I have just visited a company that runs rented server halls. It wants a pair of ball-bearing slide rails for its new one-unit server, so that one technician can draw the server out, open the lid and push it back.

**Volume and price:** 100,000 pairs a year, at about €16 a pair ex works.

**The server:** 16 kg, 430 mm wide, reaching 700 mm behind the front posts, with its centre of mass half-way along. Each side has four studs with 4 mm necks and 7 mm heads, at 50, 250, 470 and 670 mm behind the front posts.

**The racks:** EIA-310, 450 mm clear between posts and 44.45 mm a unit. Some posts have 9.5 mm square holes, some 7.1 mm round ones, in sheet up to 2.5 mm thick. Front and rear posts stand 680 to 820 mm apart. One stock item must fit them all. Only 150 mm is free behind the rear posts.

**In use**
- The whole lid must come clear of the rack.
- Right out, each rail must lock and hold a 200 N pull. Every release must work with less than 30 N at the finger.
- Two people lift the server into the drawn-out rails, so the rails must stay out while they do it.
- Rails go on and come off without tools. A 200 N push on a mounted rail must not take it off its posts.
- A pair weighs 3 kg at most, because technicians carry several at a time.
- The halls are dry and indoors. Each server is drawn out about once a month for ten years.

**The maker:** a drawer-slide maker. Its lines take coil up to 1.5 mm thick, and it has no hardening furnace.

# The design

**What 16 kg does when it hangs in the aisle**

I rate the pair at 18 kg, which is 88 N a rail. The lid needs 700 mm of travel; I take 800 mm. The centre of mass then hangs 450 mm in front of the posts. With the posts at their closest setting, 610 mm, the rear pegs hold down 88 × 450 / 610 = 65 N and the front pegs carry 153 N.

The room is tight. Between a 430 mm chassis and a 450 mm opening there are 10 mm a side, and a unit is 44.45 mm high.

**Two stages, because of the space behind the rack**

A two-member slide is simpler. But with 700 mm of travel and 300 mm still engaged, its sliding member is 1,000 mm long and, pushed home, stands 320 mm behind posts set 680 mm apart. Only 150 mm is free. Three members with two strokes of 400 mm need a fixed member that ends 790 mm behind the front post, so 110 mm stands out.

The three members nest in a section 40 x 10 mm. Hollow raceways wrap the 3 mm balls, so the members cannot part sideways.

**Sheet thickness and ball groups**

The middle member works hardest. Its front outer balls sit 490 mm behind the load, so it bends with 88 × 0.49 = 43 Nm. Counting only its two edges, each about 8.5 mm of sheet 15.7 mm from the centreline, the modulus is about 250 mm³ and the stress 173 MPa. S355 yields at 355 MPa, and HC340LA, the cold-rolled coil nearest to it, at 340 MPa. That is enough for the server but not for someone who leans on it, so the middle member is rolled from HC500LA, which yields at 500 MPa.

Sheet of 1.5 mm would be stiffer, but the three 1 mm members already weigh about 0.8 kg a rail. Half as much again would add 0.8 kg to a pair and break the 3 kg limit. The members stay at 1 mm.

The load reaches the balls as a couple, so balls half-way along would do little. Each 300 mm outer strip has seven balls at each end. The front group takes 266 N, or 38 N a ball if they share it evenly. The inner cage sits closer under the load: 110 N on three balls, 37 N each. That makes 40 balls a rail. With no furnace the raceways stay soft, and grease and about 120 openings must suit them.

**Stopping, locking and feeding the server in**

Tabs bent from the webs stop the middle member at both ends. Under a 200 N pull the front tab, 10 mm wide, sees 200 × 2.1 / 1.67 = 252 MPa.

A spring leaf on the inner member snaps its window round a rivet head on the middle member's nose and blocks travel both ways. A finger on the exposed part of the leaf clears it.

Two things could go wrong while people hold a server. The middle member could slide back, so a sprung arm stands in front of a tab on the outer member until the returning inner member pushes it aside. And the cage could be pushed back before the inner member is well engaged, so two barbed prongs on a moulded lead-in hold it forward.

**One rail for every rack**

Fixed lengths would mean several stock items. Instead a slotted rear bracket slides on the outer member, under a guide plate. Its slot is 428 mm long and the spacer in it 123 mm, which gives 305 mm of adjustment: 610 to 915 mm. A drag leaf keeps the length that was set.

Screws need tools, and separate pegs for each hole type would be lost. Each peg therefore has a 9.2 mm step for square holes and a 6.5 mm nose for round ones. Behind the step is an 8.4 mm neck, into which the edge of a square hole settles under load. In front a nylon catch reaches round the post's inner edge, lifted by a leaf spring.

**Making it for €16**

Most pieces serve both rails; only the middle member, front bracket and latch housing are handed. The outer member carries the rivet holes for both hands.

- Members, rear bracket and cage: coil punched flat, then roll formed and zinc plated. This asks for one section all along, with stops bent from windows.
- Front bracket, arm and small plates: stamped and plated. The thickest, the spacer, is 1.5 mm, the most that the lines take.
- Leaves and clip: stamped from stainless strip bought hard, with wide bends.
- Pegs and pins: cold headed from soft wire, then staked or pressed in.
- Peg block: die-cast zinc, with reamed holes for the pegs.
- Housing and lead-in: moulded acetal. Catch: moulded glass-filled nylon.

The arm's spring is coiled from stainless wire and the label cut from film. Balls, plain rivets and one tapping screw a rail are bought.

**Order of assembly**

1. Stake the pegs into the front bracket; add catch and housing.
2. Press the rear pegs into their block, fit the clip, and rivet the block to the rear bracket.
3. Rivet arm and stop plate to the middle member, seat the arm's spring and lay in the greased ball strips.
4. Rivet the leaves to the inner member.
5. Pin and rivet the front end and its leaf spring to the outer member. Lay on the rear bracket, spacer and drag leaf, and rivet down the guide plate.
6. Feed the middle member in from the rear, then close the stops and the dimples that keep the strips in.
7. Feed in the loaded cage, rivet on the lead-in, and push in the inner member.

**Check against the brief**

- Unit height: met. The widest pieces, the front bracket's flange and the rear bracket, are 43 mm. The 8.4 mm necks let them settle 0.55 mm in a 9.5 mm hole, so their lower edges come to 21.5 + 0.55 = 22.05 mm, inside the half unit of 22.2 mm. A flange of 43.6 mm would cross the unit line by 0.1 mm. Rails in neighbouring units settle alike and stay 1.45 mm apart, but the rear end of a drawn-out one lifts, which leaves 1.45 − 2 × 0.55 = 0.35 mm there.
- 430 mm chassis in 450 mm: met at nominal size only, as 430 + 2 × 10 = 450 mm. The slide fills all 10 mm where its tail passes the rear posts, so nothing is left for tolerances. The section must become thinner, or the buyer must confirm a narrower chassis or a wider opening; then to be tested in the narrowest rack.
- Posts 680 to 820 mm apart: met. Fixed posts must stand at least 618 mm apart, or 624 mm with round holes, because the front pegs need room to enter.
- Holes, sheet and studs: met, save for the height of the stud heads. The 9.2 mm steps and 6.5 mm noses enter 9.5 and 7.1 mm holes, the necks take 2.7 mm of sheet, and the keyholes, 7.6 and 4.3 mm wide, take the studs at 50, 250, 470 and 670 mm. Heads over 2 mm high would strike the shoulder rivets; the buyer has yet to give their height.
- On and off without tools: met, by the pegs, the catch and the sliding length.
- Room behind the posts: met, 110 mm with square holes and 114 mm with round.
- Lid clear: met, 800 mm of travel.
- Load: the middle member carries it in bending at 173 MPa. Twist of the open sections and the riveted joints are not in that sum; to be tested. The member must also hold when someone leans on the drawn-out server: IEC 62368-1 adds half the server's weight and 330 N, so at the rated 18 kg a rail carries (1.5 × 177 + 330) / 2 = 298 N. Here I count the web too, 28 mm wide and uncut at the front outer balls. With the outermost fibre 16.7 mm from the centreline it adds 28³ / 12 / 16.7 = 110 mm³ to the modulus, and the member sees 298 × 490 / 360 = 406 MPa. HC340LA would be 66 MPa short, so both middle members are rolled from HC500LA, which yields at 500 MPa or more, at a higher price. Whether this coil takes the tight bends, and whether they, the raceways and the joints carry that load, is to be tested.
- 200 N pull: the tab stays below yield; the lock's rivet in 1 mm sheet, and the stud leaf that passes on the server's pull, are to be tested.
- Staying out during loading: to be tested. A much lighter server may skid on the balls instead of drawing the cage off its prongs.
- Finger force: about 13 N by calculation at the extension lock; catch and stud leaf to be tested.
- 200 N push: missed at the rear in round holes, otherwise to be tested. In round holes the catch alone takes it; I estimate 250 N. A forward push on the rear bracket is missed there: only the friction of the drag leaf and the rear clip resists it, far less than 200 N. The bracket needs a latch, which isn't in the model yet.
- Mass: about 2.7 kg a pair, an estimate; to be weighed.
- Ten years' use: to be tested on the soft raceways. Zinc plating suits the dry indoor halls.
- Price: not costed. Whether 100,000 pairs a year can be made for €16 each must be worked out before tools are ordered. Shared pieces, few balls and unhardened coil serve it; the middle member's stronger coil does not.

design.py (build123d, millimetres) builds the pieces and their assembly, and ends with product, the parts list, where each made piece names the folder of its shop programs. Its other words: bodies: what moves as one, the first standing still; show: about six seconds of the product at work; stands: false if it is held, hung or bolted down; mounted: what a wall, door or bench holds; part_of: the larger machine; carries: the load of its use; yearly: how many are made in a year; spec: the ratings, loads, sizes and flows of such a product; tools: tool points with their payload. Part 1 of 2:

FILE: design.py
"""A pair of tool-less, three-member ball-bearing rails for a 1U server.

In a rail, x runs across it, y back from the front post, and z from the server's side toward the rack.
An outline or a strip is a list of corners (u, v) or (u, v, radius)."""
import math

from build123d import *


# Rack 19 (EIA-310): square holes of 9.5 or round ones of 7.1
HOLE_PITCH, HOLE_ROWS, CHASSIS = 15.875, 465.1, 430
PEG_Z = (HOLE_ROWS - CHASSIS) / 2
PEG_STEP, PEG_NOSE, PEG_BORE, PEG_SHANK = 9.2, 6.5, 3, 5
PEG_NECK, POST_ROOM = 8.4, 2.7  # the edge of a square hole settles behind the step; for posts to 2.6 thick
PEG_HOLE = PEG_SHANK + 0.1
FRONT_PEG, REAR_PEG = (3.5, 8), (5.5, 15)  # length of the step, of the whole
PEG_TAIL, PEG_GRIP, PEG_TIGHT, BORE_DEPTH = (6.5, 0.8), 8, 0.06, 3.5
SHORTEST, LONGEST, RATED_KG = 610, 915, 18  # post to post; the load of a pair
SPACINGS = (676, 790)
RAILS = (Location(), Location((98, 742, 0), (0, 0, 180)))
HANDS = (1, -1)

# Slide section
T, BEND, TAB_BEND = 1, 1, 0.8
SLIDE_W, SLIDE_T, WALL_X = 40, 10, 17.7
BALL, RACE, WRAP, LIP = 3, 1.53, 30, 1.05  # the raceways run greased and unhardened
OUTER_BALL_Z, INNER_BALL_Z = 2.35, 4.7
WEB_Z, SHOULDER_Z, GROOVE_Z, GROOVE_X = SLIDE_T - T / 2, 8.2, 6.6, 10  # middles of the sheet
SLOPE = math.tan(math.radians(WRAP))
APEX = (RACE + T / 2) / math.cos(math.radians(WRAP))
LIP_Z = ((RACE + T / 2) * SLOPE + LIP) * math.cos(math.radians(WRAP))
OUTER_BALL_X = SLIDE_W / 2 - T - RACE
INNER_BALL_X = OUTER_BALL_X - 2 * APEX + (INNER_BALL_Z - OUTER_BALL_Z) * SLOPE
STROKE = 400  # each stage

# Rivets with small heads, for thin sheet: shank, hole, countersink and the set end
RIVET, RIVET_HOLE, SINK, DOME = 3, 3.1, 4.3, (4.4, 0.8)
SHOULDER_RIVET = (7, 1.6, 5, 1.45, T)  # head and its height, shoulder and its height, grip
BACK_TAPER = 0.3  # of that head: a pull draws the lock leaf further on

# Outer member. A window is (x0, y0, x1, y1), a tab (x, width, y of its root, y of its upright, z of its tip)
OUTER_Y = (6, 790)
LOCK_TAB_Y, MIDDLE_Y = 216.5, (-19, 720)
STOP_TAB = (-1, 10)  # x and width of the two tabs that meet when the middle member is right out
OUTER_WINDOWS = [(-7, 202, 7, 224), (3.5, 716, 15.1, 723), (-15.1, 716, -7.7, 723),
                 *[(x - 3.5, y - 3.5, x + 3.5, y + 3.5) for x in (-5.5, 5.5) for y in (765, 779)]]
OUTER_TABS = [(*STOP_TAB, 224, LOCK_TAB_Y, 7.4),
              *[(s * 11.4, 5.4, 723, MIDDLE_Y[1] + T / 2, 6.7) for s in HANDS]]  # these two stop its shoulders at home
DIMPLE, DIMPLE_H = 2, 1.2  # ends the run of a ball strip

# Ball strips and cage
CAGE_T, CAGE_L, STRIP_W, POCKET = 0.5, 300, 4.3, 3.06
BALL_END, BALL_PITCH, CLUSTERS = 4, 8, (7, 3)  # balls at each end of a strip, and of a row of the cage
STRIP_BALLS_Y, CAGE_BALLS_Y = ([y for k in range(n) for y in (BALL_END + k * BALL_PITCH, CAGE_L - BALL_END - k * BALL_PITCH)] for n in CLUSTERS)
EARS, EAR_SEAT, STAKE = (1.6, 4.2, 1), 3.1, (1, 1.1, 1.8)  # keep the cage's balls in while the inner member is out
STRIP_Y, CAGE_FRONT = 212, 6  # at its front stop the cage leaves the catch room to dip
CAGE_Y = CAGE_FRONT + STROKE / 2
NOTCH_MOUTH, NOTCH_LIP, NOTCH_W, NOTCH_L = 8.8, 1.8, 11, 8  # in the cage's front end, for the lead-in's prongs
CAGE_WEB_Z, CAGE_TOP_Z, CAGE_X = 5.6, 7.25, 10.4
DIMPLE_GAP = BALL_END + DIMPLE / 2 + 0.5  # from the last ball, beyond the end of the strip

# Lock arm, about its pivot's y
ARM_T, ARM_BEND, ARM_PIVOT, ARM_SWING = 1.2, 1, (5, 584), 4
ARM_TAIL = 20  # bears on the web and keeps the lug up
GROOVE_UNDER = GROOVE_Z - T / 2
ARM_Z = GROOVE_UNDER - SHOULDER_RIVET[3] / 2
LUG_AT, LUG_SLANT, LUG_L, LUG_ROOT, LUG_TOP = (5.4, 31), 16, 7, 2.6, 8.6
SPRING_D, SPRING_WIRE, SPRING_L, SPRING_FREE, SPRING_COILS = 3.2, 0.4, 11, 16, 10
SPRING_X, SPRING_Y, TANG = -4.5, 2.5, 0.9
CAM_X = INNER_BALL_X - RACE - T
PIVOT_HOLE = SHOULDER_RIVET[2] + 0.2

# Middle and inner member
INNER_Y, STOP_Y = (-22, 712), -11
OPEN_STOP_Y = LOCK_TAB_Y + STROKE + T
SEAT_Y = ARM_PIVOT[1] + SPRING_Y + SPRING_L + T / 2
CAGE_STOP_Y = CAGE_Y + CAGE_L + T / 2
MIDDLE_WINDOWS = [(2.2, ARM_PIVOT[1] + 22, 8.3, OPEN_STOP_Y - 1.6), (-7.2, OPEN_STOP_Y - 2.6, 5.2, OPEN_STOP_Y + 2.5),
                  (SPRING_X - 2.7, ARM_PIVOT[1] + 1, SPRING_X + 2.7, SEAT_Y + 2.5),
                  (-3.7, CAGE_STOP_Y - 3, 3.7, CAGE_STOP_Y + 2.5)]
MIDDLE_TABS = [(*STOP_TAB, OPEN_STOP_Y + 2.5, OPEN_STOP_Y, 8.4), (SPRING_X, 3, SEAT_Y + 2.5, SEAT_Y, 3.4),
               (0, 5, CAGE_STOP_Y + 2.5, CAGE_STOP_Y, 4.6)]
STOP_PLATE, STOP_RIVET_X = (28, MIDDLE_Y[1] - INNER_Y[1]), 5  # meets the inner member's flanges at home
STOP_PLATE_Y = INNER_Y[1] + STOP_PLATE[1] / 2
CATCH_WINDOW = (4.4, MIDDLE_Y[0] - 1, 12.6, 7)
KEYHOLES_Y, KEY_EYE, KEY_SLOT, KEY_L = (40, 240, 460, 660), 7.6, 4.3, 10  # for studs with heads of 7 on necks of 4

# Leaves on the inner member: the lock leaf about its window, the stud leaf about its keyhole
LEAF_T, LEAF_BEND, LEAF_W = 0.8, 3.2, 14
LOCK_Y, LOCK_WINDOW, LOCK_ROOT, LOCK_Z, LOCK_PRESS = STOP_Y + STROKE - 0.3, 7.6, -44, 3.8, 2.3
LEAF_Z = T + LEAF_T / 2
LOCK_LEAF = [(-65, LEAF_Z), (LOCK_ROOT, LEAF_Z, LEAF_BEND), (-8, LOCK_Z, LEAF_BEND), (7, LOCK_Z, LEAF_BEND), (10.5, 2.6)]
STUD_LEAF = [(-10, 2.2), (-6, LEAF_Z, LEAF_BEND), (55, LEAF_Z)]
LOCK_RIVETS_Y, STUD_RIVETS_Y = (-60, -50), (40, 50)
RAMP_WINDOW = (-7.6, LOCK_Y + 5, 7.6, LOCK_Y + 13)

# Lead-in
LEAD_W, LEAD_L, LEAD_TOP, LEAD_FOOT, LEAD_ROUND, TONGUE_W, TONGUE_T = 35, 3.5, 9, 3.1, 2, 8.6, 1.4
LEAD_PARTING = ARM_Z + TONGUE_T / 2
PASSAGE = (10.9, 14.1, 7.3)  # for the inner member's flange: x0, x1, top
# The tongue ends in two barbed prongs: they stop the cage, and keep it forward while a server is fed in
SLIT_W, SLIT_Y, DETENT, DETENT_ANGLE, DETENT_SWING = 2, -5, 0.6, 60, 2.2
DETENT_Y, TONGUE_END = CAGE_FRONT + NOTCH_LIP + 0.2, CAGE_FRONT + NOTCH_L

# Front bracket
PLATE_T, PLATE_BEND = 1.2, 0.6
BASE_TOP = SLIDE_T + PLATE_T
FLANGE_W, FLANGE_TOP, SCREW_HOLE, BASE_L = 43, 26, 7, 79
SIDE_X, SIDE_Y, SIDE_TOP, RELIEF = 20.2, 23, 18, (18.2, 20)
PINS_AT, FRONT_RIVET_Y, LEAF_RIVET_Y, LEAF_PEG_Y = ((-9, 64), (-13, 29)), 10, 53, 62

# Housing, leaf spring and catch
DRAFT, HOUSING_X, HOUSING_FRONT, FLOOR_TOP, PAD_TOP, RIDGE_X, RIDGE_TOP, WALL = 1, 19, 2.4, 13.7, 15, 13, 19, 1.6
HOUSING_PIN = (6.5, 1, 4.5, FLOOR_TOP - BASE_TOP, PLATE_T + T)
LEAF_SPRING = [(5.2, 23.7), (48, PAD_TOP + LEAF_T / 2, LEAF_BEND), (66, PAD_TOP + LEAF_T / 2)]
LEAF_SPRING_HALF = [(5.5, 66, 3.5), (5.5, 56, 8), (9.8, 33, 15), (10.3, 5.2, 0.5), (0.6, 5.2, 0.5), (0.6, 12, 1),
                    (2.4, 14, 1), (2.4, 30, 10), (1, 41, 0.9)]
LIP_UNDER = 24.1
CATCH_X, CATCH_W, CATCH_SLOT, HUB, HUB_L = 7.3, 5, 5.6, 4, 8
HUB_AT, ROOF_Z, CATCH_PRESS, BARB_Y, BARB_Z = (22, 13.3), 16.2, 6.5, -FRONT_PEG[0] - POST_ROOM, 12.3
CATCH = [(-15.5, 7.5, 0.6), (4.4, 7.5, 0.5), (4.4, 13, 0.5), (14, 13), (HUB_AT[0], 12), (HUB_AT[0], 15), (14, ROOF_Z),
         (4.4, ROOF_Z, 1), (4.4, LIP_UNDER), (7.5, LIP_UNDER), (7.5, FLANGE_TOP, 0.6), (1.4, FLANGE_TOP, 0.6), (1.4, 9.9, 0.4),
         (BARB_Y, 9.9), (BARB_Y, BARB_Z), (-7.6, BARB_Z, 1), (-15.5, 9.3, 0.6)]
CATCH_HOLE, CATCH_HOLE_Y = 2, -9.5

# Guide plate
GUIDE_W, GUIDE_L, GUIDE_Y, GUIDE_PITCH, RIB_H, END_RIB_Y = 40, 240, 452, 50, 1, 115.5
GUIDE_RIVETS_Y = [k * GUIDE_PITCH for k in range(3)]
GUIDE_DOMES_Y = [-y for y in GUIDE_RIVETS_Y[1:]]  # pressed, so that the rear bracket passes under them
RIBS = [*[(s * x, 0, width, 221) for s in HANDS for x, width in ((8, 2.4), (14, 3))],
        *[(0, s * END_RIB_Y, 33, 3.6) for s in HANDS]]  # x, y, flat top
SPACER_W, SPACER_T = 14, 1.5  # under the plate; its ends stop the rear bracket
GUIDE_Z = SLIDE_T + SPACER_T

# Rear bracket, block and clip, about the rear post
REAR_W, REAR_L, REAR_Z, REAR_EDGE_Z, PRONG_L = 43, 502, 10.7, 1, 17
REAR_TOP = REAR_Z + PLATE_T / 2
SLOT = (-7.5, -477, 7.5, -49)
SPACER_Y = (LONGEST + SLOT[1], SHORTEST + SLOT[3])
DRAG_W, DRAG_HALF, DRAG_FLAT = 3.2, 16.8, 3  # a leaf in the plate's rear rib; its tips press 0.2 into the bracket
DRAG_LEAF_HALF = [(DRAG_FLAT, GUIDE_Z + RIB_H - LEAF_T / 2, 2 * LEAF_BEND), (DRAG_HALF, REAR_TOP + LEAF_T / 2 - 0.2)]
CLIP_WINDOW = (-6.8, -38.5, 6.8, -26)
PRONG = [(0, 8.4), (PRONG_L, 4), (PRONG_L, REAR_EDGE_Z)]
BLOCK_W, BLOCK_L, BLOCK_T, BAR_T, BAR_TOP, BARREL, BARREL_L = 41, 30, 2, 3, 22.5, 9, 13.5
BLOCK_RIVETS_AT = [(x, -24) for x in (-HOLE_PITCH, HOLE_PITCH)]
SHIPPING_SCREW, BOSS, BOSS_L = 5, 8.4, 7  # M5, in a boss behind the bar
CORE, REAMED = [(0, 0), (2.3, 0), (1.9, BARREL_L - 2), (0, BARREL_L - 2)], PEG_GRIP + 1  # a barrel's bore
CLIP_T, CLIP_W, CLIP_BEND, CLIP_Z, SCREW_Y, SCREW_PILOT, CLIP_HOLE = 0.5, 12, 2, 17.8, -29, 2.3, 3.2
CLIP = [(-12.5, CLIP_Z + CLIP_T / 2), (-37, CLIP_Z + CLIP_T / 2, CLIP_BEND), (-37, 11, CLIP_BEND),
        (-31, 9.9, CLIP_BEND), (-28.5, 10.7)]  # its foot presses 0.3 into the outer member until it runs off the tail
LABEL = (38, 21, 0.1)
LABEL_Y = -REAR_L + 1 + LABEL[1] / 2

# What each bought rivet grips
GRIPS = {"Rivet": T + PLATE_T, "Guide rivet": T + SPACER_T + PLATE_T, "Block rivet": PLATE_T + BLOCK_T,
         "Leaf rivet": T + LEAF_T, "Long rivet": PAD_TOP + LEAF_T - SLIDE_T + T}

UP, DOWN = (Align.CENTER, Align.CENTER, Align.MIN), (Align.CENTER, Align.CENTER, Align.MAX)


def both_sides(half):
    return [(-c[0], *c[1:]) for c in half[::-1]] + half


def raceway(x, z, side, up):
    """The corner round a ball and the lip beyond it. side: 1 if the strip passes outside the ball."""
    apex = x + side * APEX
    return [(apex, z, RACE), (apex - side * LIP_Z * SLOPE, z + up * LIP_Z)]


OUTER = both_sides([(WALL_X, WEB_Z, BEND), (WALL_X, OUTER_BALL_Z + (OUTER_BALL_X + APEX - WALL_X) / SLOPE, BEND),
                    *raceway(OUTER_BALL_X, OUTER_BALL_Z, 1, -1)])
MIDDLE = both_sides([(GROOVE_X, GROOVE_Z, BEND), (GROOVE_X + SHOULDER_Z - GROOVE_Z, SHOULDER_Z, BEND),
                     (INNER_BALL_X + APEX - (SHOULDER_Z - INNER_BALL_Z) * SLOPE, SHOULDER_Z, BEND),
                     (INNER_BALL_X + APEX, INNER_BALL_Z, RACE), *raceway(OUTER_BALL_X, OUTER_BALL_Z, -1, -1)])
INNER = both_sides([(INNER_BALL_X - APEX + (INNER_BALL_Z - T / 2) * SLOPE, T / 2, BEND), *raceway(INNER_BALL_X, INNER_BALL_Z, -1, 1)])
CAGE = both_sides([(CAGE_X, CAGE_WEB_Z, CAGE_T), (CAGE_X + CAGE_TOP_Z - CAGE_WEB_Z, CAGE_TOP_Z, CAGE_T),
                   (INNER_BALL_X, CAGE_TOP_Z, CAGE_T / 2), (INNER_BALL_X, INNER_BALL_Z - STRIP_W / 2)])
REAR = both_sides([((REAR_W - PLATE_T) / 2, REAR_Z, PLATE_T), ((REAR_W - PLATE_T) / 2, REAR_EDGE_Z)])
CAGE_NOTCH = both_sides([(NOTCH_MOUTH / 2, -1), (NOTCH_MOUTH / 2, NOTCH_LIP, CAGE_T / 2),
                         (NOTCH_W / 2, NOTCH_LIP, CAGE_T / 2), (NOTCH_W / 2, NOTCH_L, CAGE_T / 2)])
TONGUE = both_sides([(TONGUE_W / 2, MIDDLE_Y[0] - LEAD_L + 1), (TONGUE_W / 2, DETENT_Y, 0.3),
                     (TONGUE_W / 2 + DETENT, DETENT_Y + DETENT / math.tan(math.radians(DETENT_ANGLE))),
                     (TONGUE_W / 2 - 0.4, TONGUE_END, 0.4), (SLIT_W / 2, TONGUE_END, 0.4), (SLIT_W / 2, SLIT_Y, 0.9)])
DRAG_LEAF = both_sides(DRAG_LEAF_HALF)
BASE_Z = SLIDE_T + PLATE_T / 2
FLANGE = [(PLATE_T / 2, FLANGE_TOP), (PLATE_T / 2, BASE_Z, PLATE_BEND), (RELIEF[1], BASE_Z)]
SIDES = both_sides([(SIDE_X, BASE_Z, PLATE_BEND), (SIDE_X, SIDE_TOP)])
LUG = [(-LUG_ROOT, ARM_Z), (0, ARM_Z, ARM_BEND), (0, LUG_TOP)]
BRACKET_RIVETS_AT = [(0, FRONT_RIVET_Y), (0, LEAF_RIVET_Y), *PINS_AT]
OUTER_RIVETS_AT = [*BRACKET_RIVETS_AT, *[(-x, y) for x, y in PINS_AT], *[(0, GUIDE_Y + y) for y in GUIDE_RIVETS_Y]]
SHOULDER_RIVETS_AT, STOP_RIVETS_AT = [(0, STOP_Y), ARM_PIVOT], [(s * STOP_RIVET_X, STOP_PLATE_Y) for s in HANDS]
MIDDLE_RIVETS_AT = SHOULDER_RIVETS_AT + STOP_RIVETS_AT
INNER_RIVETS_AT = [*[(0, LOCK_Y + y) for y in LOCK_RIVETS_Y], *[(0, KEYHOLES_Y[0] + y) for y in STUD_RIVETS_Y]]


def on_lug(out, forward):
    """A point of the arm, measured square to its lug and along it from the lug's rear end."""
    p = Vector(out, -forward).rotate(Axis.Z, LUG_SLANT) + Vector(LUG_AT)
    return p.X, p.Y


ARM = [on_lug(-LUG_ROOT, 0), (-CAM_X, 32, 1.5), (-CAM_X, 29, 2), (-7, 19, 1), (-1, 19, 1), (-1, SPRING_Y, 0.6),
       (SPRING_X + TANG, SPRING_Y), (SPRING_X + TANG, SPRING_Y + 3, 0.6), (SPRING_X - TANG, SPRING_Y + 3, 0.6),
       (SPRING_X - TANG, SPRING_Y), (-8.5, SPRING_Y, 0.6), (-8.5, -2, 1), (0, -5, 4), (2, -ARM_TAIL, 2), (8, -ARM_TAIL, 2),
       (9.5, -5, 4), (9.5, 5, 4), on_lug(-LUG_ROOT, LUG_L)]


def radius(corner):
    return corner[2] if len(corner) > 2 else 0


def outline(corners):
    with BuildSketch() as sketch:
        Polygon(*[c[:2] for c in corners], align=None)
        for corner in filter(radius, corners):
            fillet(sketch.vertices().sort_by_distance((*corner[:2], 0))[0], radius(corner))
    return sketch.sketch


def strip(corners, t):
    """The section of a bent strip, from the corners of its middle line and their inside radii."""
    with BuildSketch() as sketch:
        with BuildLine():
            if len(corners) > 2:
                FilletPolyline([c[:2] for c in corners], radius=[radius(c) + t / 2 for c in corners[1:-1]])
            else:
                Line(*corners)
        trace(line_width=t)
    return sketch.sketch


def channel(corners, t, y0, y1):
    with BuildPart() as part:
        with BuildSketch(Plane.XZ.offset(-y1)):
            add(strip(corners, t))
        extrude(amount=y1 - y0)
    return part.part


def band(corners, t, width, x=0):
    with BuildPart() as part:
        with BuildSketch(Plane.YZ.offset(x)):
            add(strip(corners, t))
        extrude(amount=width / 2, both=True)
    return part.part


def block(window, z0, z1, draft=0, r=0):
    """A window's rectangle, extruded from z0 to z1."""
    (x0, x1), (y0, y1) = sorted(window[::2]), window[1::2]
    with BuildPart() as part:
        with BuildSketch(Plane.XY.offset(z0)):
            add(outline([(x0, y0, r), (x1, y0, r), (x1, y1, r), (x0, y1, r)]))
        extrude(amount=abs(z1 - z0), dir=(0, 0, math.copysign(1, z1 - z0)), taper=draft)
    return part.part


def turned(profile):
    with BuildPart() as part:
        with BuildSketch(Plane.XZ):
            Polygon(*profile, align=None)
        revolve(axis=Axis.Z)
    return part.part


def sunk_hole(depth):
    """A rivet's hole, countersunk at z = 0 and running up."""
    return turned([(0, 0), (SINK / 2, 0), (RIVET_HOLE / 2, (SINK - RIVET_HOLE) / 2), (RIVET_HOLE / 2, depth), (0, depth)])


def tongue_end(tab, web_z):
    """Where a tab ends while it lies flat."""
    _, _, _, y, tip = tab
    return y - abs(tip - web_z) + (2 - math.pi / 2) * (TAB_BEND + T / 2)


def stop_tab(tab, web_z, closed):
    x, width, root, y, tip = tab
    path = [(y, web_z, TAB_BEND), (y, tip)] if closed else [(tongue_end(tab, web_z), web_z)]
    return band([(root, web_z), *path], T, width, x)


def dimples(y, side):
    """Two dimples staked into the outer raceways, and their pits. side: 1 from outside, -1 from inside."""
    x = OUTER_BALL_X + side * RACE
    with BuildPart(mode=Mode.PRIVATE) as bumps:
        with Locations(*[(s * (x + side * (T / 2 - DIMPLE_H) / 2), y, OUTER_BALL_Z) for s in HANDS]):
            Cylinder(DIMPLE / 2, DIMPLE_H + T / 2, rotation=(0, 90, 0))
    with BuildPart(mode=Mode.PRIVATE) as pits:
        with Locations(*[(s * (x + side * T), y, OUTER_BALL_Z) for s in HANDS]):
            Cylinder(DIMPLE / 3, 2 * DIMPLE_H, rotation=(0, 90, 0))
    return bumps.part, pits.part


def make_outer_member(closed=True):
    """The stops and dimples are closed once the middle member and its balls are in."""
    with BuildPart() as member:
        add(channel(OUTER, T, *OUTER_Y))
        add([block(w, WEB_Z - T, WEB_Z + T, r=0.5) for w in OUTER_WINDOWS], mode=Mode.SUBTRACT)
        add([stop_tab(tab, WEB_Z, closed) for tab in OUTER_TABS])
        with Locations(*[(x, y, SLIDE_T - T) for x, y in OUTER_RIVETS_AT]):
            add(sunk_hole(T), mode=Mode.SUBTRACT)
        if closed:
            bumps, pits = dimples(STRIP_Y - STROKE / 2 + BALL_END - DIMPLE_GAP, 1)
            add(bumps)
            add(pits, mode=Mode.SUBTRACT)
    return member.part

def make_middle_member(hand, closed=True):
    x0, y0, x1, y1 = CATCH_WINDOW
    with BuildPart() as member:
        add(channel(MIDDLE, T, *MIDDLE_Y))
        add([block(w, GROOVE_Z - T, GROOVE_Z + T, r=0.5) for w in MIDDLE_WINDOWS], mode=Mode.SUBTRACT)
        add(block((hand * x0, y0, hand * x1, y1), GROOVE_Z - T, SLIDE_T, r=0.5), mode=Mode.SUBTRACT)
        add([stop_tab(tab, GROOVE_Z, closed) for tab in MIDDLE_TABS])
        with Locations(*[Location((x, y, GROOVE_Z + T / 2), (180, 0, 0)) for x, y in MIDDLE_RIVETS_AT]):
            add(sunk_hole(T), mode=Mode.SUBTRACT)
        if closed:
            bumps, pits = dimples(STRIP_Y + STROKE / 2 + CAGE_L - BALL_END + DIMPLE_GAP, -1)
            add(bumps)
            add(pits, mode=Mode.SUBTRACT)
            with Locations((SPRING_X, SEAT_Y - T / 2, ARM_Z - 0.4)):  # a pip that seats the spring
                Cylinder(0.7, T, rotation=(90, 0, 0))
    return member.part


def make_left_middle_member():
    return make_middle_member(1)


def make_right_middle_member():
    return make_middle_member(-1)

def make_inner_member():
    with BuildPart() as member:
        add(channel(INNER, T, *INNER_Y))
        add(block(RAMP_WINDOW, 0, T, r=0.5), mode=Mode.SUBTRACT)
        with BuildSketch():
            with Locations(*[(0, y) for y in KEYHOLES_Y]):
                Circle(KEY_EYE / 2)
            with Locations(*[(0, y + KEY_L / 2) for y in KEYHOLES_Y]):
                SlotCenterToCenter(KEY_L, KEY_SLOT, rotation=90)
        extrude(amount=T, mode=Mode.SUBTRACT)
        with Locations(*INNER_RIVETS_AT):
            add(sunk_hole(T), mode=Mode.SUBTRACT)
    return member.part


def make_ball_strip():
    with BuildPart() as spacer:
        with BuildSketch(Plane.YZ):
            RectangleRounded(CAGE_L, STRIP_W, 1, align=(Align.MIN, Align.CENTER))
            with Locations(*[(y, 0) for y in STRIP_BALLS_Y]):
                Circle(POCKET / 2, mode=Mode.SUBTRACT)
        extrude(amount=CAGE_T / 2, both=True)
    return spacer.part


def make_ball_cage(closed=True):
    """Ears are staked over each ball once it lies in its pocket."""
    with BuildPart() as ears:
        Box(*EARS)
        Cylinder(EAR_SEAT / 2, EARS[2], mode=Mode.SUBTRACT)
    with BuildPart() as cage:
        add(channel(CAGE, CAGE_T, 0, CAGE_L))
        with BuildSketch():
            add(outline(CAGE_NOTCH))
        extrude(amount=SLIDE_T, dir=(0, 0, 1), mode=Mode.SUBTRACT)
        with Locations(*[(s * INNER_BALL_X, y, INNER_BALL_Z) for s in HANDS for y in CAGE_BALLS_Y]):
            Cylinder(POCKET / 2, 2 * CAGE_T, rotation=(0, 90, 0), mode=Mode.SUBTRACT)
            if closed:
                add(ears.part)
                with Locations(*[(0, s * (EARS[1] + STAKE[1]) / 2) for s in HANDS]):
                    Box(*STAKE, mode=Mode.SUBTRACT)
    return cage.part


def make_stop_plate():
    with BuildPart() as plate:
        with BuildSketch():
            RectangleRounded(*STOP_PLATE, 0.8)
            with Locations(*[(x, 0) for x, _ in STOP_RIVETS_AT]):
                Circle(RIVET_HOLE / 2, mode=Mode.SUBTRACT)
        extrude(amount=PLATE_T)
    return plate.part


def make_lock_arm():
    with BuildPart() as arm:
        with BuildSketch(Plane.XY.offset(ARM_Z - ARM_T / 2)):
            add(outline(ARM))
            with Locations((ARM_PIVOT[0], 0)):
                Circle(PIVOT_HOLE / 2, mode=Mode.SUBTRACT)
        extrude(amount=ARM_T, dir=(0, 0, 1))
        with Locations(Location(LUG_AT, LUG_SLANT)):
            add(channel(LUG, ARM_T, -LUG_L, 0))
    return arm.part


def make_arm_spring():
    with BuildPart() as spring:
        Cylinder(SPRING_D / 2, SPRING_L, align=UP)
        Cylinder(SPRING_D / 2 - SPRING_WIRE, SPRING_L, align=UP, mode=Mode.SUBTRACT)
    return spring.part


def flat_leaf(corners, window_y, window, rivets_y):
    with BuildPart() as leaf:
        add(band(corners, LEAF_T, LEAF_W))
        add(block((-LEAF_W / 2, corners[0][0], LEAF_W / 2, corners[-1][0]), 0, SLIDE_T, r=2), mode=Mode.INTERSECT)
        with BuildSketch():
            with Locations((0, window_y)):
                RectangleRounded(window, window, 1)
            with Locations(*[(0, y) for y in rivets_y]):
                Circle(RIVET_HOLE / 2)
        extrude(amount=SLIDE_T, mode=Mode.SUBTRACT)
    return leaf.part


def make_lock_leaf():
    return flat_leaf(LOCK_LEAF, 0, LOCK_WINDOW, LOCK_RIVETS_Y)


def make_stud_leaf():
    return flat_leaf(STUD_LEAF, KEY_L, KEY_EYE, STUD_RIVETS_Y)


def lead_in_body():
    bar = (-LEAD_W / 2, MIDDLE_Y[0] - LEAD_L, LEAD_W / 2, MIDDLE_Y[0])
    with BuildPart() as body:
        add(block(bar, LEAD_PARTING, LEAD_TOP, DRAFT))
        add(block(bar, LEAD_PARTING, LEAD_FOOT, DRAFT))
        ends = body.edges().filter_by(Axis.Y).group_by(Axis.Z)
        fillet(ends[0] + ends[-1], LEAD_ROUND)
        with BuildSketch(Plane.XY.offset(LEAD_PARTING)):
            add(outline(TONGUE))
        extrude(amount=TONGUE_T, dir=(0, 0, -1), taper=DRAFT)
    return body.part


def make_lead_in():
    x0, x1, top = PASSAGE
    y0, y1 = MIDDLE_Y[0] - LEAD_L - 1, MIDDLE_Y[0] + 1
    with BuildPart() as lead:
        add(lead_in_body())
        add(block((-x1, y0, x1, y1), LEAD_FOOT, LEAD_PARTING - TONGUE_T), mode=Mode.SUBTRACT)
        with BuildSketch(Plane.XY.offset(LEAD_FOOT)):  # two funnels for the inner member's flanges
            for s in HANDS:
                add(outline([(s * (x0 - 1), y0), (s * (x1 + 0.8), y0), (s * x1, y1 - 2), (s * x1, y1), (s * x0, y1)][::s]))
        extrude(amount=top - LEAD_FOOT, taper=DRAFT, mode=Mode.SUBTRACT)
        with Locations((0, STOP_Y, ARM_Z)):
            Cylinder(PIVOT_HOLE / 2, TONGUE_T, mode=Mode.SUBTRACT)
    return lead.part


def make_left_front_bracket():
    with BuildPart() as bracket:
        add(band(FLANGE, PLATE_T, FLANGE_W))
        fillet(bracket.edges().filter_by(Axis.Y).group_by(Axis.Z)[-1], 1.5)
        add(block((-RELIEF[0], RELIEF[1], RELIEF[0], SIDE_Y), SLIDE_T, BASE_TOP))
        add(channel(SIDES, PLATE_T, SIDE_Y, BASE_L))
        fillet([e for e in bracket.edges().filter_by(Axis.X) if abs(e.center().Z - SIDE_TOP) < 0.01], 2)
        add(block((CATCH_X - CATCH_SLOT / 2, 0, CATCH_X + CATCH_SLOT / 2, OUTER_Y[0]), SLIDE_T, FLANGE_TOP), mode=Mode.SUBTRACT)
        with Locations(*[(x, y, BASE_Z) for x, y in BRACKET_RIVETS_AT]):
            Cylinder(RIVET_HOLE / 2, PLATE_T, mode=Mode.SUBTRACT)
        with BuildSketch(Plane.XZ):  # rack 19: one screw hole and two pegs
            with Locations((-HOLE_PITCH, PEG_Z)):
                Circle(SCREW_HOLE / 2)
            with Locations((0, PEG_Z), (HOLE_PITCH, PEG_Z)):
                Circle(PEG_HOLE / 2)
        extrude(amount=-PLATE_T, mode=Mode.SUBTRACT)
    return bracket.part


def make_right_front_bracket():
    return mirror(make_left_front_bracket(), Plane.YZ)


def housing_body():
    """The housing as the upper half of its mould forms it."""
    with BuildPart() as body:
        for window, top in [((-HOUSING_X, 15.5, HOUSING_X, BASE_L), FLOOR_TOP),
                            ((-5.3, LEAF_SPRING[1][0], 5.3, BASE_L - 1), PAD_TOP),
                            ((-HOUSING_X, 37.5, -RIDGE_X, 84), RIDGE_TOP),
                            ((-HOUSING_X, 13, -HOUSING_X + 2, 40), RIDGE_TOP),
                            ((RIDGE_X, 13, HOUSING_X, 84), RIDGE_TOP),
                            ((-HOUSING_X - 1, HOUSING_FRONT, -10.8, 14), FLANGE_TOP),
                            ((11, HOUSING_FRONT, HOUSING_X + 1, 14), FLANGE_TOP),
                            ((-12, HOUSING_FRONT, CATCH_X - CATCH_SLOT / 2, 7), FLANGE_TOP),
                            ((1.5, 12.5, RIDGE_X + 1, 26), ROOF_Z + 1.4)]:
            add(block(window, BASE_TOP, top, DRAFT))
        for window, floor in [((14.6, 15.6, 17.4, 25), FLOOR_TOP), ((14.6, 27, 17.4, 37), FLOOR_TOP),
                              *[((s * 14.4, 39.5, s * 17.6, 44.5), BASE_TOP) for s in HANDS]]:
            add(block(window, RIDGE_TOP, floor, DRAFT), mode=Mode.SUBTRACT)
        add(block((12.9, HOUSING_FRONT + WALL, 18.1, 12.3), FLANGE_TOP, FLOOR_TOP, DRAFT), mode=Mode.SUBTRACT)
        add(block((-18.1, 5, -16.5, 11.5), FLANGE_TOP, FLANGE_TOP - WALL, DRAFT), mode=Mode.SUBTRACT)
        with Locations((0, LEAF_PEG_Y, PAD_TOP)):
            Cylinder(RIVET / 2 - 0.05, LEAF_T, align=UP)
        with BuildSketch(Plane.XY.offset(PAD_TOP)):
            with Locations((PINS_AT[0][0], PINS_AT[0][1] - 6)):
                SlotCenterToCenter(12, HOUSING_PIN[2] + 0.2, rotation=90)
            with Locations(PINS_AT[1]):
                Circle(HOUSING_PIN[2] / 2 + 0.1)
            with Locations((0, LEAF_RIVET_Y)):
                Circle(RIVET_HOLE / 2)
        extrude(amount=BASE_TOP - PAD_TOP, mode=Mode.SUBTRACT)
    return body.part


def make_left_housing():
    hub_x, hub_y = HUB_L / 2 + 0.25, HUB / 2 + 0.2
    with BuildPart() as housing:
        add(housing_body())
        for window, top in [*[((s * (RIDGE_X + WALL), 46, s * (HOUSING_X - WALL), 82.4), RIDGE_TOP - WALL) for s in HANDS],
                            ((-18.4, 0, -12.4, 12.4), FLANGE_TOP - WALL),
                            ((-10.7, 4, 5.5, 8), LIP_UNDER),
                            ((-3.5, LEAF_RIVET_Y + 4, 3.5, BASE_L - 3), PAD_TOP - WALL),
                            ((CATCH_X - CATCH_SLOT / 2, 12.2, CATCH_X + CATCH_SLOT / 2, HUB_AT[0]), ROOF_Z),
                            ((CATCH_X - hub_x, HUB_AT[0] - hub_y, CATCH_X + hub_x, HUB_AT[0] + hub_y), HUB_AT[1] + hub_y)]:
            add(block(window, BASE_TOP, top, DRAFT), mode=Mode.SUBTRACT)
    return housing.part


def make_right_housing():
    return mirror(make_left_housing(), Plane.YZ)


def make_leaf_spring():
    with BuildPart() as leaf:
        add(band(LEAF_SPRING, LEAF_T, 2 * HOUSING_X))
        with BuildSketch():
            add(outline(both_sides(LEAF_SPRING_HALF)))
            with Locations((0, LEAF_RIVET_Y), (0, LEAF_PEG_Y)):
                Circle(RIVET_HOLE / 2, mode=Mode.SUBTRACT)
        extrude(amount=FLANGE_TOP, dir=(0, 0, 1), mode=Mode.INTERSECT)
    return leaf.part


def make_catch():
    with BuildPart() as catch:
        with BuildSketch(Plane.YZ.offset(-CATCH_W / 2)):
            add(outline(CATCH))
        extrude(amount=CATCH_W)
        with Locations((0, *HUB_AT)):
            Cylinder(HUB / 2, HUB_L, rotation=(0, 90, 0))
        with Locations((0, CATCH_HOLE_Y)):
            Cylinder(CATCH_HOLE / 2, FLANGE_TOP, align=UP, mode=Mode.SUBTRACT)
    return catch.part


def emboss(x, y, width, length, top, h):
    """The solid under a flat top, with walls at 45 degrees."""
    return block((x - width / 2, y - length / 2, x + width / 2, y + length / 2), top, top - h, -45, r=1)


def dome():
    with BuildPart() as cap:
        with BuildSketch(Plane.XZ):
            with BuildLine():
                Polyline((0, DOME[1]), (0, 0), (DOME[0] / 2, 0))
                TangentArc((0, DOME[1]), (DOME[0] / 2, 0), tangent=(1, 0))
            make_face()
        revolve(axis=Axis.Z)
    return cap.part


def guide_relief(z):
    """The ribs and domes that stand on a face of the guide plate."""
    return [*[emboss(*rib, z + RIB_H, RIB_H) for rib in RIBS], *[Pos(0, y, z) * dome() for y in GUIDE_DOMES_Y]]


def make_guide_plate():
    top, under = guide_relief(PLATE_T), guide_relief(0)
    with BuildPart() as plate:
        with BuildSketch():
            RectangleRounded(GUIDE_W, GUIDE_L, 2.5)
        extrude(amount=PLATE_T)
        add(top)
        add(under, mode=Mode.SUBTRACT)
        with Locations(*[(0, y) for y in GUIDE_RIVETS_Y]):
            Cylinder(RIVET_HOLE / 2, PLATE_T, align=UP, mode=Mode.SUBTRACT)
    return plate.part


def make_spacer():
    with BuildPart() as spacer:
        add(block((-SPACER_W / 2, SPACER_Y[0], SPACER_W / 2, SPACER_Y[1]), 0, SPACER_T, r=1.5))
        with Locations(*[(0, GUIDE_Y + y) for y in GUIDE_RIVETS_Y]):
            Cylinder(RIVET_HOLE / 2, SPACER_T, align=UP, mode=Mode.SUBTRACT)
    return spacer.part


def make_drag_leaf():
    return channel(DRAG_LEAF, LEAF_T, -DRAG_W / 2, DRAG_W / 2)


def make_rear_bracket():
    with BuildPart() as bracket:
        add(channel(REAR, PLATE_T, -REAR_L, PRONG_L))
        with BuildSketch(Plane.YZ):  # the web ends at the post; the flanges run on as prongs
            add(outline([*PRONG[:2], (PRONG_L, REAR_TOP), (0, REAR_TOP)]))
        extrude(amount=REAR_W / 2, both=True, mode=Mode.SUBTRACT)
        add([block(w, SLIDE_T, REAR_TOP, r=1) for w in (SLOT, CLIP_WINDOW)], mode=Mode.SUBTRACT)
        with Locations(*[(x, y, REAR_TOP - PLATE_T) for x, y in BLOCK_RIVETS_AT]):
            add(sunk_hole(PLATE_T), mode=Mode.SUBTRACT)
    return bracket.part

def peg_block_body():
    """The block before its slide cores the barrels."""
    side = CLIP_W / 2
    with BuildPart() as body:
        add(block((-BLOCK_W / 2, -BLOCK_L, BLOCK_W / 2, 3), REAR_TOP, REAR_TOP + BLOCK_T, DRAFT, r=2))
        add(block((-BLOCK_W / 2, -BAR_T, BLOCK_W / 2, 3), REAR_TOP, BAR_TOP, DRAFT))
        add(block((-side, SCREW_Y - 3.5, side, CLIP[0][0]), REAR_TOP, CLIP_Z, DRAFT, r=1))
        add(block((WALL - side, SCREW_Y + 3.5, side - WALL, -BOSS_L - 2), CLIP_Z, REAR_TOP + BLOCK_T, 2 * DRAFT, r=1), mode=Mode.SUBTRACT)
        for x, size, length in ((-HOLE_PITCH, BARREL, BARREL_L), (0, BOSS, BOSS_L), (HOLE_PITCH, BARREL, BARREL_L)):
            with BuildPart() as barrel:
                add(block((x - size / 2 - 0.1, -length, x + size / 2 + 0.1, 3), REAR_TOP, PEG_Z + size / 2, DRAFT))
                fillet(barrel.edges().filter_by(Axis.Y).group_by(Axis.Z)[-1], size / 2 - 0.2)
        split(bisect_by=Plane.XZ)
        with Locations(*[(x, y, REAR_TOP) for x, y in BLOCK_RIVETS_AT]):
            Cylinder(RIVET_HOLE / 2, BLOCK_T, align=UP, mode=Mode.SUBTRACT)
        with Locations((0, SCREW_Y, REAR_TOP)):
            Cone(SCREW_PILOT / 2, SCREW_PILOT / 2 + 0.1, CLIP_Z - REAR_TOP, align=UP, mode=Mode.SUBTRACT)
    return body.part


def make_peg_block():
    with BuildPart() as casting:
        add(peg_block_body())
        with Locations(*[Location((x, 0, PEG_Z), (90, 0, 0)) for x in (-HOLE_PITCH, HOLE_PITCH)]):
            add(turned(CORE), mode=Mode.SUBTRACT)
            Cylinder(PEG_SHANK / 2, REAMED, align=UP, mode=Mode.SUBTRACT)
        with Locations(Location((0, 0, PEG_Z), (90, 0, 0))):  # M5 for a shipping screw
            Cylinder(SHIPPING_SCREW / 2, BOSS_L, align=UP, mode=Mode.SUBTRACT)
    return casting.part


def make_rear_clip():
    with BuildPart() as clip:
        add(band(CLIP, CLIP_T, CLIP_W))
        with Locations((0, SCREW_Y, CLIP_Z)):
            Cylinder(CLIP_HOLE / 2, CLIP_T, align=UP, mode=Mode.SUBTRACT)
    return clip.part


def make_label():
    with BuildPart() as label:
        with BuildSketch():
            RectangleRounded(*LABEL[:2], 1.5)
        extrude(amount=LABEL[2])
    return label.part


def peg_head(step, length):
    """Rack 19: the step fills a square hole, the nose a round one. From the shoulder's rim to the axis."""
    neck, big, small, bore = PEG_NECK / 2, PEG_STEP / 2, PEG_NOSE / 2, PEG_BORE / 2
    return [(neck, 0), (neck, POST_ROOM), (big, POST_ROOM), (big, step - 0.4), (big - 0.4, step), (small, step),
            (small, length - 1.4), (small - 0.9, length), (bore, length), (bore, length - BORE_DEPTH), (0, length - BORE_DEPTH)]


def make_front_peg():
    shank, tail, end = PEG_SHANK / 2, PEG_TAIL[0] / 2, -PLATE_T - PEG_TAIL[1]
    return turned([(0, end), (tail, end), (tail, -PLATE_T), (shank, -PLATE_T), (shank, 0), *peg_head(*FRONT_PEG)])


def rear_peg_profile():
    shank = (PEG_SHANK + PEG_TIGHT) / 2  # knurled
    return [(0, -PEG_GRIP), (shank - 0.3, -PEG_GRIP), (shank, 0.8 - PEG_GRIP), (shank, 0), *peg_head(*REAR_PEG)]


def make_rear_peg():
    return turned(rear_peg_profile())


def sunk_end():
    return [(0, 0), (SINK / 2, 0), (RIVET / 2, (SINK - RIVET) / 2)]

def pin_head(head, head_h, shoulder, shoulder_h, grip, taper=0):
    z = grip + shoulder_h
    return [(RIVET / 2, grip), (shoulder / 2, grip), (shoulder / 2, z), (head / 2 - taper, z), (head / 2, z + head_h - 0.3),
            (head / 2 - 0.3, z + head_h), (0, z + head_h)]


def make_shoulder_rivet():
    return turned(sunk_end() + pin_head(*SHOULDER_RIVET, BACK_TAPER))


def make_housing_pin():
    return turned(sunk_end() + pin_head(*HOUSING_PIN))


def make_rivet(grip):
    """A countersunk rivet as set; its head lies flush at z = 0."""
    head = Pos(0, 0, grip) * dome()
    with BuildPart() as rivet:
        add(turned([*sunk_end(), (RIVET / 2, grip), (0, grip)]))
        add(head)
    return rivet.part


def make_clip_screw():
    with BuildPart() as screw:
        Cylinder(2.75, 2.4, align=UP)
        fillet(screw.edges().sort_by(Axis.Z)[-1], 1.5)
        Cylinder(1.45, 6.5, align=DOWN)
        with Locations((0, 0, 2.4)):
            Box(2.6, 0.7, 1.4, align=DOWN, mode=Mode.SUBTRACT)
            Box(0.7, 2.6, 1.4, align=DOWN, mode=Mode.SUBTRACT)
    return screw.part


def make_ball():
    with BuildPart() as ball:
        Sphere(BALL / 2)
    return ball.part


if __name__ == "__main__":
    outer, inner, cage, ball_strip, ball = make_outer_member(), make_inner_member(), make_ball_cage(), make_ball_strip(), make_ball()
    arm, spring, lock_leaf, stud_leaf, lead_in = make_lock_arm(), make_arm_spring(), make_lock_leaf(), make_stud_leaf(), make_lead_in()
    leaf, catch, front_peg, pin, shoulder_rivet = make_leaf_spring(), make_catch(), make_front_peg(), make_housing_pin(), make_shoulder_rivet()
    plate, rear, peg_block, rear_peg = make_guide_plate(), make_rear_bracket(), make_peg_block(), make_rear_peg()
    clip, screw, label = make_rear_clip(), make_clip_screw(), make_label()
    stop_plate, spacer, drag_leaf = make_stop_plate(), make_spacer(), make_drag_leaf()
    rivet, guide_rivet, block_rivet, leaf_rivet, long_rivet = map(make_rivet, GRIPS.values())
    left, right = RAILS
    handed = list(zip(RAILS, HANDS))
    posts = [rail * Pos(0, spacing) for rail, spacing in zip(RAILS, SPACINGS)]
    under_web = SLIDE_T - T
    over_groove = Pos(0, 0, GROOVE_Z + T / 2) * Rot(180, 0, 0)
    rivets_at = [Pos(0, FRONT_RIVET_Y, under_web), *[Pos(at) * over_groove for at in STOP_RIVETS_AT]]
    strips_at = [Pos(s * OUTER_BALL_X, STRIP_Y, OUTER_BALL_Z) for s in HANDS]
    balls_at = [*[at * Pos(0, y) for at in strips_at for y in STRIP_BALLS_Y],
                *[Pos(s * INNER_BALL_X, CAGE_Y + y, INNER_BALL_Z) for s in HANDS for y in CAGE_BALLS_Y]]
    assembly = Compound(children=[
        *[rail * outer for rail in RAILS],  # Outer member
        left * make_left_middle_member(),  # Left middle member-1
        right * make_right_middle_member(),  # Right middle member-1
        *[rail * inner for rail in RAILS],  # Inner member
        *[rail * at * ball_strip for rail in RAILS for at in strips_at],  # Ball strip
        *[rail * Pos(0, CAGE_Y) * cage for rail in RAILS],  # Ball cage
        *[rail * at * ball for rail in RAILS for at in balls_at],  # Ball
        *[rail * Pos(0, STOP_PLATE_Y, GROOVE_UNDER - PLATE_T) * stop_plate for rail in RAILS],  # Stop plate
        *[rail * lead_in for rail in RAILS],  # Lead-in
        *[rail * Pos(0, ARM_PIVOT[1]) * arm for rail in RAILS],  # Lock arm
        *[rail * Pos(SPRING_X, ARM_PIVOT[1] + SPRING_Y, ARM_Z) * Rot(-90, 0, 0) * spring for rail in RAILS],  # Arm spring
        *[rail * Pos(at) * over_groove * shoulder_rivet for rail in RAILS for at in SHOULDER_RIVETS_AT],  # Shoulder rivet
        *[rail * Pos(0, LOCK_Y) * lock_leaf for rail in RAILS],  # Lock leaf
        *[rail * Pos(0, KEYHOLES_Y[0]) * stud_leaf for rail in RAILS],  # Stud leaf
        *[rail * Pos(at) * leaf_rivet for rail in RAILS for at in INNER_RIVETS_AT],  # Leaf rivet
        left * make_left_front_bracket(),  # Left front bracket-1
        right * make_right_front_bracket(),  # Right front bracket-1
        left * make_left_housing(),  # Left housing-1
        right * make_right_housing(),  # Right housing-1
        *[rail * Pos(s * x, 0, PEG_Z) * Rot(90, 0, 0) * front_peg for rail, s in handed for x in (0, HOLE_PITCH)],  # Front peg
        *[rail * Pos(s * x, y, under_web) * pin for rail, s in handed for x, y in PINS_AT],  # Housing pin
        *[rail * Pos(s * CATCH_X, 0) * catch for rail, s in handed],  # Catch
        *[rail * leaf for rail in RAILS],  # Leaf spring
        *[rail * Pos(0, LEAF_RIVET_Y, under_web) * long_rivet for rail in RAILS],  # Long rivet
        *[rail * at * rivet for rail in RAILS for at in rivets_at],  # Rivet
        *[rail * Pos(0, 0, SLIDE_T) * spacer for rail in RAILS],  # Spacer
        *[rail * Pos(0, GUIDE_Y, GUIDE_Z) * plate for rail in RAILS],  # Guide plate
        *[rail * Pos(0, GUIDE_Y + END_RIB_Y) * drag_leaf for rail in RAILS],  # Drag leaf
        *[rail * Pos(0, GUIDE_Y + y, under_web) * guide_rivet for rail in RAILS for y in GUIDE_RIVETS_Y],  # Guide rivet
        *[post * rear for post in posts],  # Rear bracket
        *[post * peg_block for post in posts],  # Peg block
        *[post * Pos(s * HOLE_PITCH, 0, PEG_Z) * Rot(-90, 0, 0) * rear_peg for post in posts for s in HANDS],  # Rear peg
        *[post * Pos(x, y, REAR_TOP - PLATE_T) * block_rivet for post in posts for x, y in BLOCK_RIVETS_AT],  # Block rivet
        *[post * clip for post in posts],  # Rear clip
        *[post * Pos(0, SCREW_Y, CLIP_Z + CLIP_T) * screw for post in posts],  # Clip screw
        *[post * Pos(0, LABEL_Y, REAR_TOP) * label for post in posts],  # Label
    ])


def made(names, material, finish, **words):
    return {name: {"folder": name.lower().replace(" ", "_").replace("-", "_"), "material": material, "finish": finish, **words} for name in names}


MEMBER_STEEL, MIDDLE_STEEL, STEEL, SPRING_STRIP, WIRE = "structural steel S355", "steel HC500LA", "steel DC01", "stainless spring steel 301", "cold-heading steel C10C"
PIECES = {
    **made(["Outer member"], MEMBER_STEEL, "zinc steel", set=True),
    **made(["Left middle member", "Right middle member"], MIDDLE_STEEL, "zinc steel", set=True),
    **made(["Inner member", "Rear bracket", "Lock arm"], MEMBER_STEEL, "zinc steel"),
    **made(["Guide plate", "Left front bracket", "Right front bracket", "Ball strip", "Stop plate", "Spacer"], STEEL, "zinc steel"),
    **made(["Ball cage"], STEEL, "zinc steel", set=True),
    **made(["Leaf spring", "Lock leaf", "Stud leaf", "Drag leaf", "Rear clip"], SPRING_STRIP, "stainless steel", flexible=True),
    **made(["Housing pin", "Shoulder rivet"], WIRE, "zinc steel", set=True),
    **made(["Front peg"], WIRE, "nickel", set=True),
    **made(["Rear peg"], WIRE, "nickel"),
    **made(["Peg block"], "zinc", "chrome"),
    **made(["Left housing", "Right housing"], "acetal (POM)", "#efeed2 plastic"),
    **made(["Lead-in"], "acetal (POM)", "black plastic"),
    **made(["Catch"], "PA6-GF30", "black plastic"),
    **made(["Arm spring"], "stainless steel 304", "stainless steel"),
    **made(["Label"], "PET", "white plastic"),
    **{name: {"bought": f"countersunk steel rivet {RIVET} x {math.ceil(grip + 1)}, as set", "material": "zinc steel", "finish": "zinc steel", "set": True} for name, grip in GRIPS.items()},
    "Ball": {"bought": f"BALL {BALL}"},
    "Clip screw": {"bought": "TAPPING 2.9x6.5"},
}
